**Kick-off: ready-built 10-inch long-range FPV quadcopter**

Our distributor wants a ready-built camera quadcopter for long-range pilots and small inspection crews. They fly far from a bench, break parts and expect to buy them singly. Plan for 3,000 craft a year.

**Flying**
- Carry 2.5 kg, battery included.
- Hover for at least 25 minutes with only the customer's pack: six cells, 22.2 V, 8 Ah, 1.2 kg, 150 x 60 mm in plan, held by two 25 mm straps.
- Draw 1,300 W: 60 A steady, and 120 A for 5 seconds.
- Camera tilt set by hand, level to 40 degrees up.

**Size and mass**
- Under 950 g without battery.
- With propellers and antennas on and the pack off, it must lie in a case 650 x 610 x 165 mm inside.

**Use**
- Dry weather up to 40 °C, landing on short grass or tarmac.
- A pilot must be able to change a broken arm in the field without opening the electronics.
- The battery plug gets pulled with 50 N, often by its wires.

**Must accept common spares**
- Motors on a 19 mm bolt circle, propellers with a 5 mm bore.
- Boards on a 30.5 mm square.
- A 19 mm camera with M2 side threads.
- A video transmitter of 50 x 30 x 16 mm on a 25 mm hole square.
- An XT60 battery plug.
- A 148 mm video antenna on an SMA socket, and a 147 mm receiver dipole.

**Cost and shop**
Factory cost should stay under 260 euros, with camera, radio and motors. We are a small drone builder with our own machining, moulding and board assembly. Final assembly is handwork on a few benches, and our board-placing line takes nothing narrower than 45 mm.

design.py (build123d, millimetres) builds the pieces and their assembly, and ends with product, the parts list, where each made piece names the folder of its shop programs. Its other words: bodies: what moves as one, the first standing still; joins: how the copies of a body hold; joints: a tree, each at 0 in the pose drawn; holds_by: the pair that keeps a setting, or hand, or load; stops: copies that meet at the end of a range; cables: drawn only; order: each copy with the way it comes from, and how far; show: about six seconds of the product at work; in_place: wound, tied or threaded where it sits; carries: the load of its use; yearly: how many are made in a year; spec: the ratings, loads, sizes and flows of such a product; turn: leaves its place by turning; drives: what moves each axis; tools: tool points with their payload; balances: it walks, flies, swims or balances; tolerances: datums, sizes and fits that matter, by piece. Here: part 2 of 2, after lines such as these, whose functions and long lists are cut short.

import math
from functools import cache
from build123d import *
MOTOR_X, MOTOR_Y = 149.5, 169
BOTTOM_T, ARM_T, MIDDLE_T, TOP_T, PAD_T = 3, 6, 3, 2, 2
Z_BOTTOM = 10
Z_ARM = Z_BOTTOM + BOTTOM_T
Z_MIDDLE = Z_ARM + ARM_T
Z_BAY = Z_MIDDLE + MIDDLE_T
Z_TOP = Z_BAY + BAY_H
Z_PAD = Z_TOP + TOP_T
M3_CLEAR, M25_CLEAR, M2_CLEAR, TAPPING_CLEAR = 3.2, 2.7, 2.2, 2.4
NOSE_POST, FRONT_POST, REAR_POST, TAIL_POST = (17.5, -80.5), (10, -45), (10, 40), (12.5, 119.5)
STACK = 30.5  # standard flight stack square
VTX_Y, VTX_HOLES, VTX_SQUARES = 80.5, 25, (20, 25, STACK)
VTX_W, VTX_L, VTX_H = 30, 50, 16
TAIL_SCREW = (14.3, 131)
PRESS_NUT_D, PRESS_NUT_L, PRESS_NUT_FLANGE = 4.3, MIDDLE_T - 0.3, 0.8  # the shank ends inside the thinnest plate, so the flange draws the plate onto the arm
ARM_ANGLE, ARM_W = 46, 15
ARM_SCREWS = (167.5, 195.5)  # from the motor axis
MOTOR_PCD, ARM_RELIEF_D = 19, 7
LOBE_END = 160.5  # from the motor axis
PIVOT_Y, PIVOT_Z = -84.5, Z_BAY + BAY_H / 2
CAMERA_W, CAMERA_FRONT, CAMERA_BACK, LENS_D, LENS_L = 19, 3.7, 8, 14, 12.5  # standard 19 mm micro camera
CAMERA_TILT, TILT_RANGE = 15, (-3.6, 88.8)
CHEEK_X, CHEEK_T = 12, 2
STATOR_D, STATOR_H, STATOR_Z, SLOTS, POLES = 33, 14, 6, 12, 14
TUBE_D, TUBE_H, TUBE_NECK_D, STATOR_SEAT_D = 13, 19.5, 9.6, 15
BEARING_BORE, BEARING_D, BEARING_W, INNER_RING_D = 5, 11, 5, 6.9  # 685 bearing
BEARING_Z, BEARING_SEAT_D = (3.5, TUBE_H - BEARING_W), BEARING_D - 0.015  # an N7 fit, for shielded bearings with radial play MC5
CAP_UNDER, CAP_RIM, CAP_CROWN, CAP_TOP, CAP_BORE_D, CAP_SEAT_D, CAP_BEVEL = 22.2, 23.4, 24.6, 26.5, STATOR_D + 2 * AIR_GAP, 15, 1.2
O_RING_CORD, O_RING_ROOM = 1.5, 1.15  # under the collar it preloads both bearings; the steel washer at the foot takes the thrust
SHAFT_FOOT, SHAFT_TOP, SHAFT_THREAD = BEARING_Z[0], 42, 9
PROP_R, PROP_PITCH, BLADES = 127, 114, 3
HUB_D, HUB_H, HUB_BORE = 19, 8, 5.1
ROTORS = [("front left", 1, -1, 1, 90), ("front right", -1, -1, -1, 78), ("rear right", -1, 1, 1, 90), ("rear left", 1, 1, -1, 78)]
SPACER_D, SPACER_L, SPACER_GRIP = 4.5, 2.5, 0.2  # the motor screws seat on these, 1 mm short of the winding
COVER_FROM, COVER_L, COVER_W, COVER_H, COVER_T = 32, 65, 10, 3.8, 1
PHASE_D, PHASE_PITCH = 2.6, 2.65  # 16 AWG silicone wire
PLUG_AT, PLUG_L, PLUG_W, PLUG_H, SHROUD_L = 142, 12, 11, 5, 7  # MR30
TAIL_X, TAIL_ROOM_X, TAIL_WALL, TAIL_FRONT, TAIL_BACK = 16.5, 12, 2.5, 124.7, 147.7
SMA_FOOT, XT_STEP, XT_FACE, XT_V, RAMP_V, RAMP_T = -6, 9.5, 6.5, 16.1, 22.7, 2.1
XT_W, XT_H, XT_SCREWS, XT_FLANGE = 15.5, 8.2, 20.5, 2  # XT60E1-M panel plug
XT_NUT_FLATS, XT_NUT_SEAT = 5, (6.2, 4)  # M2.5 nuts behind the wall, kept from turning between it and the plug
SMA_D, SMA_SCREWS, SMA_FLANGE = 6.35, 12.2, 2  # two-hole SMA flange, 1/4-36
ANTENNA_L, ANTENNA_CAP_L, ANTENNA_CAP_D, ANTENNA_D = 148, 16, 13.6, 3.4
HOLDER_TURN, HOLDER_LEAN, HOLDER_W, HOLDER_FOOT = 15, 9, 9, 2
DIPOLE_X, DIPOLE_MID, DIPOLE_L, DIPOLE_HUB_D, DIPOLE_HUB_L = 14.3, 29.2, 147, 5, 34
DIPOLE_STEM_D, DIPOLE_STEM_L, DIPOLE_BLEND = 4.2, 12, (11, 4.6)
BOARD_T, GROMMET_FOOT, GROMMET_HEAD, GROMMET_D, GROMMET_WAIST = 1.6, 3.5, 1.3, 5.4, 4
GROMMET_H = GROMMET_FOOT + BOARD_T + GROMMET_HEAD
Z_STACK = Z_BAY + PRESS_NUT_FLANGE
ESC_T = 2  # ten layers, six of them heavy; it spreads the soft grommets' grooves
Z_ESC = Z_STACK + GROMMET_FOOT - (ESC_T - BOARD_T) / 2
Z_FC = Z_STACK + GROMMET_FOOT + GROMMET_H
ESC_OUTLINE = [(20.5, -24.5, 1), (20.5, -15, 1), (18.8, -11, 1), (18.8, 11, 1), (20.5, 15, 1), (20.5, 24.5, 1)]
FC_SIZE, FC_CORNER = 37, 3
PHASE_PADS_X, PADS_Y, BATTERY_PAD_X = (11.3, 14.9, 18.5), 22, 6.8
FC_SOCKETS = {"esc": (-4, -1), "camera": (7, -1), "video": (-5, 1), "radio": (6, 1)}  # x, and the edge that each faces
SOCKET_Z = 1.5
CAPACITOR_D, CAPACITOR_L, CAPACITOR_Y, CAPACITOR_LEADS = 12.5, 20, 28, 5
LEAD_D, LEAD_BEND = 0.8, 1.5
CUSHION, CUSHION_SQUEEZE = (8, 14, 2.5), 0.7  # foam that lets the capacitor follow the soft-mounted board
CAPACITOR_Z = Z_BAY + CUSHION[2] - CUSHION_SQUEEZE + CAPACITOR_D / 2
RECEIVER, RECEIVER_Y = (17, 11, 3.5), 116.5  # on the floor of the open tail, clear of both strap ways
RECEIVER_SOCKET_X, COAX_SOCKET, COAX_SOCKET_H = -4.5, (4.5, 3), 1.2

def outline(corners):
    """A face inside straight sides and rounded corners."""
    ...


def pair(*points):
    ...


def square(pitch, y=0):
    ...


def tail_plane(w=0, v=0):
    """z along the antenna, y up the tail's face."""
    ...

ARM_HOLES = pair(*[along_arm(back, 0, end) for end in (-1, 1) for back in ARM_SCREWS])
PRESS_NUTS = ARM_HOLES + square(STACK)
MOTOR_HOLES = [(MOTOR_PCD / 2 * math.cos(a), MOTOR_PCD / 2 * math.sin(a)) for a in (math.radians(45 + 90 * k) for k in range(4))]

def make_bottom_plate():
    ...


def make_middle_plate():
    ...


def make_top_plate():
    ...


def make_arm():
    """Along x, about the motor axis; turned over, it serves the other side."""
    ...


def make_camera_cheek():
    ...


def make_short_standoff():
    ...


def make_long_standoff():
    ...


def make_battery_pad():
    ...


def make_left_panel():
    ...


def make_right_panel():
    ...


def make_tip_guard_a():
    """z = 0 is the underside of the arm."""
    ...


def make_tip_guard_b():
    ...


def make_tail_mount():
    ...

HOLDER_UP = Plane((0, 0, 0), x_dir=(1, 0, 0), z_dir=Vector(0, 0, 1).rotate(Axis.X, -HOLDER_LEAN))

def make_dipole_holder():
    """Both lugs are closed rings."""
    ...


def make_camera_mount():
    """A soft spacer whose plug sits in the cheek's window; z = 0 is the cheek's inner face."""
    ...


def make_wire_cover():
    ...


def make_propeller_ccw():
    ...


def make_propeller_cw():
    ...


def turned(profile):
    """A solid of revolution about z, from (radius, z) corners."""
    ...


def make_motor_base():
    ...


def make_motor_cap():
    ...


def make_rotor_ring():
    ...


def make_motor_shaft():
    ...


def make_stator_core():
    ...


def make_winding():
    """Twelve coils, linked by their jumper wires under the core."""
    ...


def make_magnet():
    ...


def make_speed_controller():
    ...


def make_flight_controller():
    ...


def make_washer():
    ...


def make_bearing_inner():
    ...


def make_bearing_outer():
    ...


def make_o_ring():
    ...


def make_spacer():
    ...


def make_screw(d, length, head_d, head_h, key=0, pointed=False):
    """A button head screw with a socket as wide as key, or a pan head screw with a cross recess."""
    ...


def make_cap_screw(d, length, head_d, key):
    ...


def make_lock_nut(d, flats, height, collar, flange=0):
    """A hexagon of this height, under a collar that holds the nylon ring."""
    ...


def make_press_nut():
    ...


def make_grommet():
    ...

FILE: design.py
def make_camera():
    """About its pivot, looking along z."""
    r, front = LENS_D / 2, CAMERA_FRONT
    with BuildPart() as camera:
        with BuildSketch(Plane.XY.offset(-CAMERA_BACK)):
            RectangleRounded(CAMERA_W, CAMERA_W, 2)
        extrude(amount=CAMERA_BACK + front)
        add(turned([(0, front), (r, front), (r, front + 2.2), (r - 1.5, front + 3), (r - 1.5, LENS_L - 4.6), (r - 0.2, LENS_L - 3.6), (r - 0.2, LENS_L - 0.5), (r - 0.7, LENS_L),
                    (r - 2.5, LENS_L), (r - 2.5, LENS_L - 1), (0, LENS_L - 1)]))
        with Locations((0, 0, -CAMERA_BACK - 1)):
            Box(8, 3.5, 2)  # socket
        with Locations(Plane.YZ.offset(CAMERA_W / 2), Plane.YZ.offset(-CAMERA_W / 2)):
            Cylinder(1, 8, mode=Mode.SUBTRACT)
    return camera.part


def make_camera_glass():
    r = LENS_D / 2 - 2.5
    with BuildPart() as glass:
        with BuildSketch(Plane.XZ):
            with BuildLine():
                Polyline((0, LENS_L + 0.7), (0, LENS_L - 1), (r, LENS_L - 1), (r, LENS_L - 0.1))
                TangentArc((0, LENS_L + 0.7), (r, LENS_L - 0.1), tangent=(1, 0))
            make_face()
        revolve(axis=Axis.Z)
    return glass.part


def make_video_transmitter():
    fin_h = 3
    with BuildPart() as unit:
        with BuildSketch():
            RectangleRounded(VTX_W, VTX_L, 2)
        extrude(amount=VTX_H)
        with BuildSketch(Plane.XY.offset(VTX_H)):
            for side in (1, -1):
                with Locations(*[Location((side * 7, y, 0), side * -30) for y in range(-15, 16, 5)]):
                    Rectangle(1.5, 20)
            Rectangle(VTX_W - 4, VTX_L - 4, mode=Mode.INTERSECT)
        extrude(amount=-fin_h, mode=Mode.SUBTRACT)
        with Locations(*square(VTX_HOLES)):
            Cylinder(1, 9, mode=Mode.SUBTRACT)
        with Locations(Plane((0, VTX_L / 2, 9), z_dir=(0, 1, 0))):
            Cylinder(1.8, 4)  # MMCX socket
        with Locations((0, 1 - VTX_L / 2, VTX_H + 1.5)):
            Box(8, 2, 3)  # harness socket
    return unit.part


def make_receiver():
    with BuildPart() as receiver:
        Box(*RECEIVER, align=(Align.CENTER, Align.CENTER, Align.MIN))
        fillet(receiver.edges().filter_by(Axis.X), 1)
        with BuildSketch(Plane.XY.offset(RECEIVER[2])):
            with Locations(COAX_SOCKET):
                Circle(1)  # U.FL socket
        extrude(amount=COAX_SOCKET_H)
    return receiver.part


def make_capacitor():
    """Lying along y, from the face that its leads leave; they are bent down into the board."""
    reach, drop = PADS_Y - CAPACITOR_Y, Z_ESC - 0.8 - CAPACITOR_Z
    with BuildPart() as capacitor:
        with BuildSketch(Plane.XZ):
            Circle(CAPACITOR_D / 2)
        extrude(amount=-CAPACITOR_L)
        fillet(capacitor.edges().filter_by(GeomType.CIRCLE), 0.6)
        for x, _ in pair((CAPACITOR_LEADS / 2, 0)):
            with BuildLine() as lead:
                FilletPolyline((x, 0, 0), (x, reach, 0), (x, reach, drop), radius=LEAD_BEND)
            with BuildSketch(Plane.XZ):
                with Locations((x, 0)):
                    Circle(LEAD_D / 2)
            sweep(path=lead.wire())
    return capacitor.part


def make_cushion():
    with BuildPart() as cushion:
        Box(*CUSHION, align=(Align.CENTER, Align.CENTER, Align.MIN))
    return cushion.part


def make_battery_plug():
    """z = 0 is the back of its flange."""
    with BuildPart() as plug:
        with BuildSketch():
            RectangleRounded(26.5, 12, 4)
            with Locations(*pair((XT_SCREWS / 2, 0))):
                Circle(M25_CLEAR / 2, mode=Mode.SUBTRACT)
        extrude(amount=XT_FLANGE)
        with BuildSketch():
            RectangleRounded(XT_W, XT_H, 1)
        extrude(amount=-10)
        with BuildSketch(Plane.XY.offset(XT_FLANGE)):
            add(outline([(-7, -3.3), (5, -3.3), (7, -1.3), (7, 1.3), (5, 3.3), (-7, 3.3)]))
        extrude(amount=-8, mode=Mode.SUBTRACT)
        with Locations(*pair((3.6, 0))):
            Hole(1.75)
    return plug.part


def make_battery_pin():
    return turned([(0, -14), (2.2, -14), (2.2, -10), (1.75, -10), (1.75, 0.5), (1.2, 1.2), (0, 1.2)])


def make_antenna_socket():
    """z = 0 is the face of its flange."""
    with BuildPart() as socket:
        with BuildSketch():
            SlotOverall(SMA_SCREWS + 4.4, 6.5)
            with Locations(*pair((SMA_SCREWS / 2, 0))):
                Circle(1, mode=Mode.SUBTRACT)
        extrude(amount=-SMA_FLANGE)
        add(turned([(0, -7), (1.7, -7), (1.7, -SMA_FLANGE), (SMA_D / 2, -SMA_FLANGE), (SMA_D / 2, 11), (0, 11)]))
    return socket.part


def make_antenna_plug():
    with BuildPart() as plug:
        with BuildSketch(Plane.XY.offset(4)):
            RegularPolygon(4, 6, major_radius=False)
        extrude(amount=7)
        add(turned([(0, 3.5), (3.9, 3.5), (3.9, 12), (2.8, 12), (2.8, 14), (0, 14)]))
        Cylinder(SMA_D / 2, 2 * (11 - TAIL_WALL), mode=Mode.SUBTRACT)
    return plug.part


def make_video_antenna():
    r, cap, neck = ANTENNA_D / 2, ANTENNA_CAP_D / 2, ANTENNA_L - ANTENNA_CAP_L
    return turned([(0, 14), (3, 14), (2.9, 22), (2.4, 24), (2.1, 32), (r, 33), (r, neck - 1), (r + 1, neck), (cap - 1, neck), (cap, neck + 1), (cap - 0.7, ANTENNA_L - 1), (cap - 1.7, ANTENNA_L), (0, ANTENNA_L)])


def make_dipole():
    """Along z, about its feed; the lead leaves toward -x."""
    end, hub = DIPOLE_L / 2, DIPOLE_HUB_L / 2
    half = [(DIPOLE_HUB_D / 2, hub), (1.6, hub + 0.5), (1.4, hub + 2.5), (0.6, hub + 2.8), (0.6, end - 12.5), (1.6, end - 11.5), (1.6, end - 1), (0.9, end), (0, end)]
    with BuildPart() as dipole:
        add(turned([(r, -z) for r, z in reversed(half)] + half))
        with BuildSketch(Plane.YZ):
            Circle(DIPOLE_STEM_D / 2)
        extrude(amount=-DIPOLE_STEM_L)
        with BuildSketch(Plane.YZ):
            Ellipse(DIPOLE_STEM_D / 2 + 0.1, DIPOLE_BLEND[0] / 2)
        with BuildSketch(Plane.YZ.offset(-DIPOLE_BLEND[1])):
            Ellipse(DIPOLE_STEM_D / 2 + 0.1, DIPOLE_STEM_D / 2 + 0.2)
        loft()
    return dipole.part


def make_plug_half(male):
    """Half of a motor plug pair; x = 0 is the joint face, and the wires leave toward +x."""
    with BuildPart() as half:
        with BuildSketch(Plane.YZ):
            with Locations((0, PLUG_H / 2)):
                RectangleRounded(PLUG_W - 0.8, PLUG_H - 0.6, 1.5)
        extrude(amount=PLUG_L - SHROUD_L)
        with BuildSketch(Plane.YZ):
            with Locations((0, PLUG_H / 2)):
                with GridLocations(3.2, 0, 3, 1):
                    Circle(1)
        extrude(amount=-4 if male else 4.2, mode=Mode.ADD if male else Mode.SUBTRACT)
    return half.part


def make_plug_shroud():
    with BuildPart() as shroud:
        with BuildSketch(Plane.YZ.offset(PLUG_L - SHROUD_L)):
            with Locations((0, PLUG_H / 2)):
                RectangleRounded(PLUG_W, PLUG_H, 1.2)
        extrude(amount=SHROUD_L)
        with BuildSketch(Plane.YZ.offset(PLUG_L)):
            with Locations((0, PLUG_H / 2)):
                SlotOverall(8.6, 3)
        extrude(amount=-3, mode=Mode.SUBTRACT)
    return shroud.part


# ================================================================ places
def arm_place(side, end, z):
    """On the motor axis, with x pointing out along the arm."""
    return Location((side * MOTOR_X, end * MOTOR_Y, z), math.degrees(math.atan2(end * math.sin(math.radians(ARM_ANGLE)), side * math.cos(math.radians(ARM_ANGLE)))))


FLIP = Rot(180, 0, 0)
MOTORS = [arm_place(side, end, Z_MIDDLE) for _, side, end, _, _ in ROTORS]
BELLS = [Location((side * MOTOR_X, end * MOTOR_Y, Z_MIDDLE), angle) for _, side, end, _, angle in ROTORS]
HANDS = [hand for _, _, _, hand, _ in ROTORS]
CAMERA = Pos(0, PIVOT_Y, PIVOT_Z) * Rot(90 - CAMERA_TILT, 0, 0)
HOLDER = Location((*TAIL_POST, Z_PAD), HOLDER_TURN)
DIPOLE = HOLDER * HOLDER_UP.location * Pos(DIPOLE_X, 0, DIPOLE_MID)
SIDEWAYS = [Plane((0, PIVOT_Y, PIVOT_Z), x_dir=(0, 1, 0), z_dir=(side, 0, 0)).location for side in (1, -1)]

if __name__ == "__main__":
    arm, cheek, short_post, long_post = make_arm(), make_camera_cheek(), make_short_standoff(), make_long_standoff()
    guard_a, guard_b, cover, mount = make_tip_guard_a(), make_tip_guard_b(), make_wire_cover(), make_camera_mount()
    base, cap, ring, shaft = make_motor_base(), make_motor_cap(), make_rotor_ring(), make_motor_shaft()
    core, winding, magnet = make_stator_core(), make_winding(), make_magnet()
    inner, outer = make_bearing_inner(), make_bearing_outer()
    o_ring, washer, spacer = make_o_ring(), make_washer(), make_spacer()
    ccw, cw, prop_nut = make_propeller_ccw(), make_propeller_cw(), make_lock_nut(5, 8, 4.7, 6.2, 11)
    m3 = {length: make_screw(3, length, 5.7, 1.65, 2) for length in (5, 8, 10, 12, 20, 30)}
    m2 = {length: make_screw(2, length, 4, 1.6) for length in (5, 6)}
    pivot_screw, tapping = make_cap_screw(2, 5, 3.8, 1.5), make_screw(2.2, 9.5, 4.2, 1.8, pointed=True)
    plug_screw, plug_nut = make_screw(2.5, 16, 4.7, 1.4, 1.5), make_lock_nut(2.5, XT_NUT_FLATS, 2, 2.75)
    press_nut, nut, grommet, pin = make_press_nut(), make_lock_nut(3, 5.5, 2.4, 4), make_grommet(), make_battery_pin()
    plug, socket, shroud = make_plug_half(True), make_plug_half(False), make_plug_shroud()
    assembly = Compound(children=[
        Pos(0, 0, Z_BOTTOM) * make_bottom_plate(),  # Bottom plate-1
        Pos(0, 0, Z_MIDDLE) * make_middle_plate(),  # Middle plate-1
        Pos(0, 0, Z_TOP) * make_top_plate(),  # Top plate-1
        Pos(0, 0, Z_PAD) * make_battery_pad(),  # Battery pad-1
        *[m * Pos(0, 0, -ARM_T / 2) * Rot(180 * (hand > 0), 0, 0) * arm for m, hand in zip(MOTORS, HANDS)],  # Arm
        *[Pos(x, y, Z_BAY) * press_nut for x, y in PRESS_NUTS],  # Press nut
        *[Pos(x, y, Z_BOTTOM) * FLIP * m3[12] for x, y in ARM_HOLES],  # Arm screw
        *[Pos(x, y, Z_BAY) * short_post for x, y in pair(NOSE_POST, FRONT_POST, REAR_POST)],  # Short standoff
        *[Pos(x, y, Z_ARM) * long_post for x, y in pair(TAIL_POST)],  # Long standoff
        *[Pos(x, y, Z_BOTTOM) * FLIP * m3[20] for x, y in pair(FRONT_POST, REAR_POST)],  # Through screw
        *[Pos(x, y, Z_MIDDLE) * FLIP * m3[8] for x, y in pair(NOSE_POST)],  # Frame screw
        *[Pos(x, y, Z_BOTTOM) * FLIP * m3[8] for x, y in pair(TAIL_POST)],  # Frame screw
        *[Pos(x, y, Z_PAD) * m3[8] for x, y in pair(NOSE_POST, FRONT_POST, REAR_POST) + pair(TAIL_POST)[1:]],  # Frame screw
        Location() * make_left_panel(),  # Left panel-1
        Location() * make_right_panel(),  # Right panel-1
        *[m * Pos(0, 0, -ARM_T) * guard_a for m, hand in zip(MOTORS, HANDS) if hand < 0],  # Tip guard A
        *[m * Pos(0, 0, -ARM_T) * guard_b for m, hand in zip(MOTORS, HANDS) if hand > 0],  # Tip guard B
        *[m * Pos(x, y, -ARM_T - SPACER_L) * spacer for m in MOTORS for x, y in MOTOR_HOLES],  # Guard spacer
        *[m * Pos(x, y, -ARM_T - SPACER_L) * FLIP * m3[12] for m in MOTORS for x, y in MOTOR_HOLES],  # Motor screw
        *[m * Pos(-COVER_FROM - COVER_L / 2, 0, 0) * cover for m in MOTORS],  # Wire cover
        *[m * Pos(-PLUG_AT, 0, 0) * plug for m in MOTORS],  # Motor plug
        *[m * Pos(-PLUG_AT, 0, 0) * shroud for m in MOTORS],  # Plug shroud
        *[m * Location((-PLUG_AT, 0, 0), 180) * socket for m in MOTORS],  # Motor socket
        *[m * Location((-PLUG_AT, 0, 0), 180) * shroud for m in MOTORS],  # Socket shroud
        *[m * base for m in MOTORS],  # Motor base
        *[m * core for m in MOTORS],  # Stator core
        *[m * winding for m in MOTORS],  # Winding
        *[m * Pos(0, 0, z) * outer for m in MOTORS for z in BEARING_Z],  # Bearing outer ring
        *[b * Pos(0, 0, z) * inner for b in BELLS for z in BEARING_Z],  # Bearing inner ring
        *[b * shaft for b in BELLS],  # Motor shaft
        *[b * cap for b in BELLS],  # Motor cap
        *[b * ring for b in BELLS],  # Rotor ring
        *[b * Rot(0, 0, k * 360 / POLES) * magnet for b in BELLS for k in range(POLES)],  # Magnet
        *[b * Pos(0, 0, TUBE_H + O_RING_ROOM / 2) * o_ring for b in BELLS],  # Shaft O-ring
        *[b * Pos(0, 0, SHAFT_FOOT) * FLIP * washer for b in BELLS],  # Shaft washer
        *[b * Pos(0, 0, SHAFT_FOOT - 0.5) * FLIP * m3[5] for b in BELLS],  # Shaft screw
        *[b * Pos(0, 0, CAP_TOP) * ccw for b, hand in zip(BELLS, HANDS) if hand > 0],  # Propeller CCW
        *[b * Pos(0, 0, CAP_TOP) * cw for b, hand in zip(BELLS, HANDS) if hand < 0],  # Propeller CW
        *[b * Pos(0, 0, CAP_TOP + HUB_H) * prop_nut for b in BELLS],  # Propeller nut
        *[SIDEWAYS[0] * Pos(0, 0, x) * cheek for x in (CHEEK_X, -CHEEK_X - CHEEK_T)],  # Camera cheek
        *[s * Pos(0, 0, CHEEK_X) * mount for s in SIDEWAYS],  # Camera mount
        *[s * Pos(0, 0, CHEEK_X) * pivot_screw for s in SIDEWAYS],  # Camera screw
        CAMERA * make_camera(),  # Camera-1
        CAMERA * make_camera_glass(),  # Camera glass-1
        *[Pos(x, y, Z_BOTTOM) * FLIP * m3[30] for x, y in square(STACK)],  # Stack screw
        *[Pos(x, y, Z_STACK + level * GROMMET_H) * grommet for level in (0, 1) for x, y in square(STACK)],  # Grommet
        *[Pos(x, y, Z_STACK + 2 * GROMMET_H) * nut for x, y in square(STACK)],  # Stack nut
        Pos(0, 0, Z_ESC) * make_speed_controller(),  # Speed controller-1
        Pos(0, 0, Z_FC) * make_flight_controller(),  # Flight controller-1
        Pos(0, CAPACITOR_Y, CAPACITOR_Z) * make_capacitor(),  # Capacitor-1
        Pos(0, CAPACITOR_Y + CAPACITOR_L / 2, Z_BAY) * make_cushion(),  # Capacitor cushion-1
        Pos(0, VTX_Y, Z_ARM) * make_video_transmitter(),  # Video transmitter-1

        *[Pos(x, y, Z_BOTTOM) * FLIP * m2[6] for x, y in square(VTX_HOLES, VTX_Y)],  # Transmitter screw
        Pos(0, RECEIVER_Y, Z_ARM) * make_receiver(),  # Receiver-1
        Location() * make_tail_mount(),  # Tail mount-1
        *[Pos(x, y, Z_BOTTOM) * FLIP * tapping for x, y in pair(TAIL_SCREW)],  # Tail screw
        tail_plane(XT_FACE, XT_V).location * make_battery_plug(),  # Battery plug-1
        *[tail_plane(XT_FACE, XT_V).location * Pos(x, y) * pin for x, y in pair((3.6, 0))],  # Battery pin
        *[tail_plane(XT_FACE + XT_FLANGE, XT_V).location * Pos(x, y) * plug_screw for x, y in pair((XT_SCREWS / 2, 0))],  # Plug screw
        *[tail_plane(-TAIL_WALL, XT_V).location * Pos(x, y) * Rot(180, 0, 30) * plug_nut for x, y in pair((XT_SCREWS / 2, 0))],  # Plug nut
        tail_plane(-TAIL_WALL).location * make_antenna_socket(),  # Antenna socket-1
        *[tail_plane().location * Pos(x, y) * m2[5] for x, y in pair((SMA_SCREWS / 2, 0))],  # Socket screw
        tail_plane().location * make_antenna_plug(),  # Antenna plug-1
        tail_plane().location * make_video_antenna(),  # Video antenna-1
        HOLDER * make_dipole_holder(),  # Dipole holder-1
        HOLDER * Pos(0, 0, HOLDER_FOOT) * m3[10],  # Holder screw-1
        DIPOLE * make_dipole(),  # Dipole-1
    ])


# ================================================================ wiring
def at(place, *point):
    return list((place * Pos(*point)).position)


def run(d, finish, *points):
    """A cable on the frame; a point is a place, or (place, heading)."""
    return {"d": d, "finish": finish, "through": [["frame", *map(list, p)] if len(p) == 2 else ["frame", list(p)] for p in points]}


def harness(ways, colours, *points):
    """30 AWG cores side by side, at the 1 mm pitch of a JST SH plug; an empty way has no colour."""
    # Each end is a keyed plug, drawn as its cores only
    cores = [(k - (ways - 1) / 2, run(0.8, colour, *points)) for k, colour in enumerate(colours) if colour]
    for shift, core in cores:
        for point in core["through"]:
            point[1][0] += shift
    return [core for _, core in cores]


def phase_wires():
    wires, r = [], PHASE_D / 2 + 0.05
    for motor, (_, side, end, _, _) in zip(MOTORS, ROTORS):
        for lane, pad_x in zip((1, 0, -1), PHASE_PADS_X):
            v, z = lane * side * end * PHASE_PITCH, Z_ESC - r
            outer = [(-10.5, 3.3), (-19, 2.3), (-COVER_FROM + 3, r), (-COVER_FROM - 8, r), (-COVER_FROM - COVER_L + 8, r), (-COVER_FROM - COVER_L - 4, r), (PLUG_L + 6 - PLUG_AT, 2.2), (PLUG_L - 3 - PLUG_AT, PLUG_H / 2)]
            inner = [(3 - PLUG_L - PLUG_AT, PLUG_H / 2), (-1 - PLUG_L - PLUG_AT, 2.8), (-LOBE_END - 1, 4.7), (-ARM_SCREWS[0] - 1, 5.2), (-180, 5.2)]
            wires.append(run(PHASE_D, "black rubber", *[at(motor, u, v, h) for u, h in outer]))
            wires.append(run(PHASE_D, "black rubber", *[at(motor, u, v, h) for u, h in inner], (side * (19 - PHASE_PITCH * lane), end * (31 + lane), z - 0.6), (side * pad_x, end * PADS_Y, z)))
    return wires


def socket_mouth(name):
    x, edge = FC_SOCKETS[name]
    return (x, edge * FC_SIZE / 2, Z_FC + BOARD_T + SOCKET_Z), (0, edge, 0)


RED, BLACK, WHITE, YELLOW = (f"{colour} rubber" for colour in ("red", "black", "white", "yellow"))
ANTENNA_WAY = list(tail_plane().z_dir)
battery_leads = [run(4, colour, (at(tail_plane(XT_FACE, XT_V).location, -side * 3.6, 0, -14), [-k for k in ANTENNA_WAY]), (side * 4.5, 115, 32.8), (side * 11, 94, 35), (side * 11, 72, 35),
                     (side * 5.5, 48, 37.2), (side * 5.4, 36, 37.2), (side * 6.6, 27, 34.6), (side * BATTERY_PAD_X, PADS_Y, Z_ESC + ESC_T + 1.4)) for side, colour in ((1, RED), (-1, BLACK))]
stack_harness = harness(8, [RED, BLACK, WHITE, None, *[WHITE] * 4], ((0, ESC_OUTLINE[0][1], Z_ESC + ESC_T + SOCKET_Z), (0, -1, 0)), ((-1, -28.5, 33.2), (0, 0, 1)), ((-2.5, -24.5, 37), (0, 1, 0)),
                        (socket_mouth("esc")[0], (0, 1, 0)))
camera_harness = harness(4, [RED, BLACK, YELLOW], socket_mouth("camera"), (6, -32, 37), (1, -45, 26), (0, -57, 37), (0, -68, 29), at(CAMERA, 0, 0, -CAMERA_BACK - 2))  # slack for the whole tilt
for core in camera_harness:
    core["through"][-1][0] = "camera"
video_harness = harness(6, [None, None, WHITE, YELLOW, BLACK, RED], socket_mouth("video"), (-3.5, 26, 38), (-1, 35, 38), (-1, 47, 37.6), (-0.5, 51.5, 33.5), (0, VTX_Y - VTX_L / 2, Z_ARM + VTX_H + 1.5))
radio_harness = harness(4, [YELLOW, WHITE, BLACK, RED], socket_mouth("radio"), (5, 24, 38.6), (1, 33, 40), (0, 46, 39.6), (0, 60, 36), (0, 80, 35), (0, 102, 35), (-1, 108, 30), (-4.5, 107.6, 24.5),
                        (RECEIVER_SOCKET_X, 107.6, 18), ((RECEIVER_SOCKET_X, RECEIVER_Y - RECEIVER[1] / 2, Z_ARM + RECEIVER[2] / 2), (0, 1, 0)))
pigtail = run(1.8, "grey plastic", ((0, VTX_Y + VTX_L / 2 + 2, Z_ARM + 9), (0, 1, 0)), (0, 124, 19.5), (at(tail_plane().location, 0, 0, -TAIL_WALL - 7), ANTENNA_WAY))
dipole_lead = run(1.1, "black plastic", at(DIPOLE, -DIPOLE_STEM_L, 0, 0), at(DIPOLE, -16.5, 0, -1), at(DIPOLE, -18.8, 0, -5.5), (11.5, 120, 55), (14, 112.5, 48.5), (17, 104, 46), (17.3, 98.5, 43.2),
                  (16.6, 96.6, 38.5), (16.4, 99.5, 33), (16.4, 106, 26), (10, 111.5, 20.5), (COAX_SOCKET[0], RECEIVER_Y + COAX_SOCKET[1], Z_ARM + RECEIVER[2] + COAX_SOCKET_H))


# ================================================================ product
def copies(name, first, last=None):
    return [f"{name}-{k}" for k in range(first, (last or first) + 1)]


def of_rotor(name, k, each=1):
    return copies(name, each * (k - 1) + 1, each * k)


def propeller_of(k):
    return f"Propeller {'CCW' if HANDS[k - 1] > 0 else 'CW'}-{(k + 1) // 2}"


def guard_of(k):
    return f"Tip guard {'B' if HANDS[k - 1] > 0 else 'A'}-{(k + 1) // 2}"


def put(names, way=None, travel=30):
    return {"put": [names] if isinstance(names, str) else names, **({"from": list(way), "travel": travel} if way else {})}


def tapped(d, pitch, *holes):
    return [{"male": False, "d": d, "pitch": pitch, "from": list(a), "to": list(b)} for a, b in holes]


UP, DOWN = (0, 0, 1), (0, 0, -1)


def arm_steps(k):
    lower, upper = ([f"Bearing outer ring-{n}", f"Bearing inner ring-{n}"] for n in (2 * k - 1, 2 * k))
    # The magnets slide up between the cap's fingers, poles in turn. The cured bell is spun and balanced to G6.3 with epoxy putty inside the cap's spigot
    return [{"group": f"bell {k}", "steps": [put(f"Motor shaft-{k}"), put(f"Motor cap-{k}", UP), put(f"Rotor ring-{k}", DOWN), put(of_rotor("Magnet", k, POLES), DOWN), put(f"Shaft O-ring-{k}", DOWN)]},
            {"group": f"motor {k}", "steps": [put(f"Motor base-{k}"), put(lower, DOWN), put(upper, UP), put([f"Stator core-{k}", f"Winding-{k}"], UP), put(f"@bell {k}", UP),
                                              put(f"Shaft washer-{k}", DOWN), put(f"Shaft screw-{k}", DOWN)]},
            {"group": f"guard {k}", "steps": [put(guard_of(k)), put(of_rotor("Guard spacer", k, 4), UP)]},
            {"group": f"arm {k}", "steps": [put(f"Arm-{k}"), put(f"@guard {k}", DOWN), put(f"@motor {k}", UP), put(of_rotor("Motor screw", k, 4), DOWN), put(f"Wire cover-{k}", UP)]}]


def plug_in(k):
    return put([f"Motor plug-{k}", f"Plug shroud-{k}"], (MOTORS[k - 1] * Pos(1, 0, 0)).position - MOTORS[k - 1].position, 10)


FOUR = range(1, 5)
BACK_IN = [-k for k in ANTENNA_WAY]
PHENOLIC = {"material": "phenolic laminate", "finish": "#2b2b2d plastic"}
TPU = {"material": "TPU", "finish": "#262626 plastic"}
ANODISED = {"material": "aluminium 6061-T6", "finish": "black anodised"}
PROPELLER = {"material": "PC", "finish": "#58585a plastic"}  # smoked and half clear
PANEL = {"material": "PC-ABS", "finish": "#1f1f20 plastic"}
GUNMETAL = {"material": "steel", "finish": "#626266 paint"}
STATOR = "wound stator 3314, 12 slots, 900 rpm/V, 25 V 55 A"
VIDEO_ANTENNA = "5.8 GHz circular antenna, 150 mm, SMA"
XT60 = "XT60E1-M panel plug, 60 A"
FPV_CAMERA = "analogue FPV camera 19 mm, 1200 TVL, 5 V 0.6 W"
LOCKED = [(screw, f"{into}-{k}") for k in FOUR for name, into, each in (("Shaft screw", "Motor shaft", 1), ("Motor screw", "Motor base", 4)) for screw in of_rotor(name, k, each)]
LOCKED += [(screw, "Camera-1") for screw in copies("Camera screw", 1, 2)]

product = {
    "name": "10-inch long-range FPV quadcopter",
    "yearly": 3000,
    "pieces": {
        "Bottom plate": {"folder": "bottom_plate", **PHENOLIC},
        "Middle plate": {"folder": "middle_plate", **PHENOLIC},
        "Top plate": {"folder": "top_plate", **PHENOLIC},
        "Arm": {"folder": "arm", **PHENOLIC, "material": "carbon fibre laminate"},  # six times as stiff
        "Camera cheek": {"folder": "camera_cheek", **PHENOLIC},
        "Battery pad": {"folder": "battery_pad", "material": "rubber EPDM", "finish": "#303030 plastic"},
        "Short standoff": {"folder": "short_standoff", **ANODISED},
        "Long standoff": {"folder": "long_standoff", **ANODISED},
        "Left panel": {"folder": "left_panel", **PANEL},
        "Right panel": {"folder": "right_panel", **PANEL},
        "Tip guard A": {"folder": "tip_guard_a", **TPU},
        "Tip guard B": {"folder": "tip_guard_b", **TPU},
        "Tail mount": {"folder": "tail_mount", **TPU},
        "Dipole holder": {"folder": "dipole_holder", **TPU, "material": "PA6"},
        "Camera mount": {"folder": "camera_mount", **TPU},
        "Wire cover": {"folder": "wire_cover", "material": "PVC", "finish": "#48484a plastic"},
        "Propeller CCW": {"folder": "propeller_ccw", **PROPELLER},
        "Propeller CW": {"folder": "propeller_cw", **PROPELLER},
        "Motor base": {"folder": "motor_base", **ANODISED},
        "Motor cap": {"folder": "motor_cap", **ANODISED},
        "Rotor ring": {"folder": "rotor_ring", "material": "mild steel S235", "finish": "#242426 paint"},
        "Motor shaft": {"folder": "motor_shaft", "material": "stainless steel 420", "finish": "stainless steel"},
        "Speed controller": {"folder": "speed_controller", "material": "FR4", "finish": "black plastic"},
        "Flight controller": {"folder": "flight_controller", "material": "FR4", "finish": "black plastic"},
        "Stator core": {"bought": STATOR, "material": "electrical steel M270-35A", "finish": "#2f6b35 paint", "grams": 44},
        "Winding": {"bought": STATOR, "material": "copper", "finish": "copper", "grams": 19},
        "Magnet": {"bought": "NdFeB arc magnet N52SH, 14 x 6.4 x 0.8", "material": "steel", "finish": "nickel", "grams": 0.51},
        "Bearing outer ring": {"bought": "BEARING 685"},
        "Bearing inner ring": {"bought": "BEARING 685"},
        "Shaft O-ring": {"bought": "ORING 5x1.5"},  # squeezed 23% between collar and bearing, drawn round
        "Shaft washer": {"bought": "ISO7089 M3"},
        "Shaft screw": {"bought": "ISO7380 M3x5"},
        "Propeller nut": {"bought": "flanged nylon-insert nut M5", "material": "steel", "finish": "zinc steel", "grams": 1.8, "threads": tapped(5, 0.8, ((0, 0, 0), (0, 0, 6.2)))},
        "Press nut": {"bought": "knurled press nut M3", "material": "steel", "finish": "zinc steel", "grams": 0.25, "threads": tapped(3, 0.5, ((0, 0, -PRESS_NUT_L), (0, 0, PRESS_NUT_FLANGE)))},
        "Arm screw": {"bought": "ISO7380 M3x12", **GUNMETAL},
        "Motor screw": {"bought": "ISO7380 M3x12"},
        "Guard spacer": {"bought": "aluminium spacer 3.2 x 4.5 x 2.5", "material": "aluminium", "finish": "black anodised", "grams": 0.05},
        "Through screw": {"bought": "ISO7380 M3x20", **GUNMETAL},
        "Frame screw": {"bought": "ISO7380 M3x8", **GUNMETAL},
        "Holder screw": {"bought": "ISO7380 M3x10", **GUNMETAL},
        "Stack screw": {"bought": "ISO7380 M3x30", **GUNMETAL},
        "Stack nut": {"bought": "ISO10511 M3"},
        "Camera screw": {"bought": "ISO4762 M2x5"},
        "Transmitter screw": {"bought": "ISO7045 M2x6"},
        "Socket screw": {"bought": "ISO7045 M2x5"},
        "Tail screw": {"bought": "TAPPING 2.2x9.5"},
        "Plug screw": {"bought": "ISO7380 M2.5x16", "finish": "zinc steel"},
        "Plug nut": {"bought": "ISO10511 M2.5"},
        "Grommet": {"bought": "flight stack grommet M3", "material": "silicone", "finish": "black rubber", "grams": 0.12},
        "Motor plug": {"bought": "MR30-M three-pole plug", "material": "PA6", "finish": "#1f1f20 plastic", "grams": 1},
        "Plug shroud": {"bought": "MR30-M three-pole plug", "material": "PA6", "finish": "#606062 plastic", "grams": 0.3},
        "Motor socket": {"bought": "MR30-F three-pole socket", "material": "PA6", "finish": "#1f1f20 plastic", "grams": 1},
        "Socket shroud": {"bought": "MR30-F three-pole socket", "material": "PA6", "finish": "#606062 plastic", "grams": 0.3},
        "Camera": {"bought": FPV_CAMERA, "material": "ABS", "finish": "#1c1c1d plastic", "grams": 7,  # its two threads are brass inserts
                   "threads": tapped(2, 0.4, *[((side * CAMERA_W / 2, 0, 0), (side * (CAMERA_W / 2 - 4), 0, 0)) for side in (1, -1)])},
        "Camera glass": {"bought": FPV_CAMERA, "material": "glass", "finish": "#34343a plastic", "grams": 0.3},
        "Capacitor": {"bought": "electrolytic capacitor 1000 uF 35 V, low ESR, 12.5 x 20", "material": "aluminium", "finish": "black plastic", "grams": 3.6},
        "Capacitor cushion": {"bought": "double-sided foam tape pad 8 x 14 x 2.5", "material": "foam", "finish": "black rubber", "grams": 0.05},
        "Video transmitter": {"bought": "5.8 GHz 2.5 W video transmitter with heat sink, 7 to 34 V", "material": "aluminium", "finish": "#3a3a3c paint", "grams": 32,
                              "threads": tapped(2, 0.4, *[((x, y, 0), (x, y, 4.5)) for x, y in square(VTX_HOLES)])},
        "Receiver": {"bought": "868/915 MHz radio receiver, sleeved, 5 V", "material": "PVC", "finish": "black plastic", "grams": 1.2},
        "Battery plug": {"bought": XT60, "material": "PA6", "finish": "#2a2a2a plastic", "grams": 2},
        "Battery pin": {"bought": XT60, "material": "brass", "finish": "gold", "grams": 1.2},
        "Antenna socket": {"bought": "SMA socket with two-hole flange", "material": "brass", "finish": "gold", "grams": 3,
                           "threads": tapped(2, 0.4, *[((x, y, 0), (x, y, -SMA_FLANGE)) for x, y in pair((SMA_SCREWS / 2, 0))])
                           + [{"male": True, "d": SMA_D, "pitch": 0.706, "from": [0, 0, 11], "to": [0, 0, 4]}]},
        "Antenna plug": {"bought": VIDEO_ANTENNA, "material": "brass", "finish": "gold", "grams": 2.5, "threads": tapped(SMA_D, 0.706, ((0, 0, 3.5), (0, 0, 11 - TAIL_WALL)))},
        "Video antenna": {"bought": VIDEO_ANTENNA, "material": "ABS", "finish": "#1f1f20 plastic", "grams": 7},
        "Dipole": {"bought": "868/915 MHz T dipole antenna", "material": "PVC", "finish": "#262626 plastic", "grams": 3.4},
    },
    "bodies": {
        "frame": ["Bottom plate-1"],
        **{f"{name} rotor": [f"{piece}-{k}" for piece in ("Motor shaft", "Motor cap", "Rotor ring", "Shaft O-ring", "Shaft washer", "Shaft screw", "Propeller nut")]
           + [propeller_of(k)] + of_rotor("Bearing inner ring", k, 2) + of_rotor("Magnet", k, POLES) for k, (name, *_) in enumerate(ROTORS, 1)},
        "camera": ["Camera-1", "Camera glass-1", *copies("Camera screw", 1, 2)],
    },
    "joins": [[nut, "Middle plate-1", "press"] for nut in copies("Press nut", 1, len(PRESS_NUTS))]
    + [[f"Motor shaft-{k}", f"Motor cap-{k}", "press"] for k in FOUR]
    + [[ring, f"Motor base-{k}", "press"] for k in FOUR for ring in of_rotor("Bearing outer ring", k, 2)]
    + [[spacer, guard_of(k), "press"] for k in FOUR for spacer in of_rotor("Guard spacer", k, 4)]
    + [[f"Motor plug-{k}", f"Motor socket-{k}", "press"] for k in FOUR]  # sprung contacts that pull apart by hand
    + [[f"{a}-{k}", f"{b}-{k}", "glue"] for k in FOUR for a, b in (("Rotor ring", "Motor cap"), ("Stator core", "Motor base"))]
    + [[magnet, f"Rotor ring-{k}", "glue"] for k in FOUR for magnet in of_rotor("Magnet", k, POLES)]
    + [[screw, into, "glue"] for screw, into in LOCKED]  # medium thread-locker, which the other screws in metal threads have too
    + [[f"{name}-{k}", f"Arm-{k}", "glue"] for k in FOUR for name in ("Wire cover", "Socket shroud")]  # adhesive tape
    + [["Battery pad-1", "Top plate-1", "glue"], ["Receiver-1", "Bottom plate-1", "glue"]]  # adhesive tape
    + [["Capacitor cushion-1", name, "glue"] for name in ("Middle plate-1", "Capacitor-1")]
    + [["Capacitor-1", "Speed controller-1", "solder"], ["Dipole-1", "Dipole holder-1", "snap"]],
    "joints": [{"name": name, "type": "hinge", "on": "frame", "moves": f"{name} rotor", "at": [side * MOTOR_X, end * MOTOR_Y, Z_MIDDLE + TUBE_H], "axis": [0, 0, hand]} for name, side, end, hand, _ in ROTORS]
    + [{"name": "camera tilt", "type": "hinge", "on": "frame", "moves": "camera", "at": [0, PIVOT_Y, PIVOT_Z], "axis": [-1, 0, 0], "range": [a - CAMERA_TILT for a in TILT_RANGE],
        "holds_by": ["Camera mount-1", "Camera-1"]}],
    "stops": [{"joint": "camera tilt", "at": a - CAMERA_TILT, "between": ["Camera-1", "Top plate-1"]} for a in TILT_RANGE],
    # 900 rpm/V gives 0.0106 N m/A: 0.26 N m at 25 A, 0.58 N m at the controller's 55 A, and 20,000 rpm at 22.2 V.
    "drives": [{"joint": name, "by": [f"Stator core-{k}", f"Rotor ring-{k}"], "rated": 0.26, "peak": 0.58, "speed": 120000, "brake": False} for k, (name, *_) in enumerate(ROTORS, 1)],
    "tools": [{"on": "Top plate-1", "at": [0, 0, Z_PAD + PAD_T], "payload_kg": 2.5}],  # the pilot's two straps pass under the top plate through the panels' notches, which nothing else uses
    "balances": True,  # on the ground the dipole's lower whip bends aside and the four tip guards carry it; drawn straight
    # Battery rail: the pilot's 6S pack at the XT60, 22.2 V (25.2 V full), 60 A steady and 120 A for 5 s, by two 12 AWG leads to the speed controller.
    # On the rail there: 1000 uF, eighteen ceramic capacitors of 10 uF, sixteen of them at the bridges, and two 26 V surge clamps.
    # Motors: each has a 55 A three-phase bridge on the speed controller, which makes its own 9 V and 3.3 V, and three 16 AWG wires with an MR30 pair on the arm. The back EMF gives position; the bridge brakes.
    # The bridges chop, so the battery gives less than the windings take: rated torque on all four is 4 x 25 A x 0.6 = 60 A.
    # Limits: all four bridge processors and the flight controller read the shunt, and cut the duty to hold the rail to its two figures; each processor also cuts it above 110 C.
    # Stack harness, eight ways of 1 A: battery rail at 0.65 A, ground, four throttle signals and the current signal.
    # 5 V 2 A from the flight controller: camera (0.12 A, camera harness), receiver (0.1 A, radio harness), and lands for the owner's satellite module and buzzer. 3.3 V 0.6 A: processor, gyro and barometer on the board.
    # Video harness: battery rail at 0.45 A, ground, video and control to the transmitter, which stays at 25 mW while the craft is disarmed; the pigtail joins it to the antenna socket. The dipole's lead ends at the receiver.
    # Stop: a radio switch disarms the bridges; pulling the XT60 isolates the craft. A blown fuse would drop it, so it has none. On a lost link it flies home if the module is fitted, or else sinks level, and then disarms.
    "cables": phase_wires() + battery_leads + stack_harness + camera_harness + video_harness + radio_harness + [pigtail, dipole_lead],
    "order": [step for k in FOUR for step in arm_steps(k)] + [
        {"group": "middle", "steps": [put("Middle plate-1"), put(copies("Press nut", 1, len(PRESS_NUTS)), UP)]},
        # The sockets' leads and the capacitor are soldered through the loose board on the bench; the motors are plugged in once it is on the frame.
        {"group": "speed controller", "steps": [put("Speed controller-1"), put(copies("Grommet", 1, 4), UP, 10), put("Capacitor-1", UP), *[put([f"Motor socket-{k}", f"Socket shroud-{k}"], DOWN) for k in FOUR]]},
        {"group": "flight controller", "steps": [put("Flight controller-1"), put(copies("Grommet", 5, 8), UP, 10)]},
        {"group": "tail", "steps": [put("Tail mount-1"), put("Antenna socket-1", BACK_IN, 35), put(copies("Socket screw", 1, 2), ANTENNA_WAY),
                                    *[{"put": [f"Plug nut-{k}"], "path": [[side * 6, 0, 0], [0, 0, -35]]} for k, side in ((1, 1), (2, -1))],
                                    put(["Battery plug-1", *copies("Battery pin", 1, 2)], ANTENNA_WAY), put(copies("Plug screw", 1, 2), ANTENNA_WAY)]},
        {"group": "nose", "steps": [put(["Camera-1", "Camera glass-1"]), put("Camera mount-1", (1, 0, 0)), put("Camera mount-2", (-1, 0, 0)), put("Camera screw-1", (1, 0, 0)),
                                    put("Camera screw-2", (-1, 0, 0)), put("Camera cheek-1", (1, 0, 0)), put("Camera cheek-2", (-1, 0, 0))]},
        {"group": "lid", "steps": [put("Top plate-1"), put("Battery pad-1", UP)]},
        put("Bottom plate-1"), *[put(f"@arm {k}", UP) for k in FOUR], put("@middle", UP), put(copies("Arm screw", 1, 8), DOWN), put(copies("Stack screw", 1, 4), DOWN, 40),
        put(copies("Through screw", 1, 4), DOWN), put(copies("Frame screw", 1, 4), DOWN), put(copies("Short standoff", 1, 6), UP), put(copies("Long standoff", 1, 2), UP),
        put("Video transmitter-1", UP), put(copies("Transmitter screw", 1, 4), DOWN), put("Receiver-1", UP), put("Capacitor cushion-1", UP), put("@speed controller", UP), *[plug_in(k) for k in FOUR],
        # The tail comes with its two battery leads, which are soldered into the speed controller from above. All harnesses are plugged in before the lid goes on.
        put("@tail", UP, 40), put(copies("Tail screw", 1, 2), DOWN), put("@flight controller", UP), put(copies("Stack nut", 1, 4), UP),
        put("@nose", UP), put("Left panel-1", UP, 45), put("Right panel-1", UP, 45), put("@lid", UP), put(copies("Frame screw", 5, 11), UP), put("Dipole holder-1", UP), put("Holder screw-1", UP),
        # The dipole's soft whips are threaded through both rings and its stem is pushed down into the catch. Its lead drops in behind the rear strap way and is plugged in through the open tail.
        {"put": ["Dipole-1"], "in_place": "threaded"},
        put(["Antenna plug-1", "Video antenna-1"], ANTENNA_WAY), put([propeller_of(k) for k in FOUR[:3]], UP),
        # The rear left propeller goes on with the dipole holder between two of its blades.
        {**put(propeller_of(4), UP), "turn": {"at": [MOTOR_X, MOTOR_Y, 0], "axis": list(UP), "angle": 180 / BLADES}}, put(copies("Propeller nut", 1, 4), UP)],
    "show": [{"move": {"camera tilt": -15}, "seconds": 0.7}, {"move": {"camera tilt": 20}, "seconds": 0.9},
             {"move": {name: 360 for name, *_ in ROTORS}, "seconds": 1.4}, {"move": {name: 3600 for name, *_ in ROTORS}, "seconds": 3, "steady": True}],
    "carries": [{"on": ["Battery pad-1"], "newtons": 25}, {"on": ["Battery plug-1"], "newtons": 50, "way": ANTENNA_WAY}],
    "tolerances": {"Motor base": {"features": [{"at": [BEARING_SEAT_D / 2, 0, z + BEARING_W / 2], "size": "JS7"} for z in BEARING_Z]}},
    "spec": {"grams": 1000, "volts": 22.2, "watts": 1300, "mates": [["Motor base-1", f"PCD {MOTOR_PCD}"], ["Flight controller-1", f"holes {STACK}"]]},
}
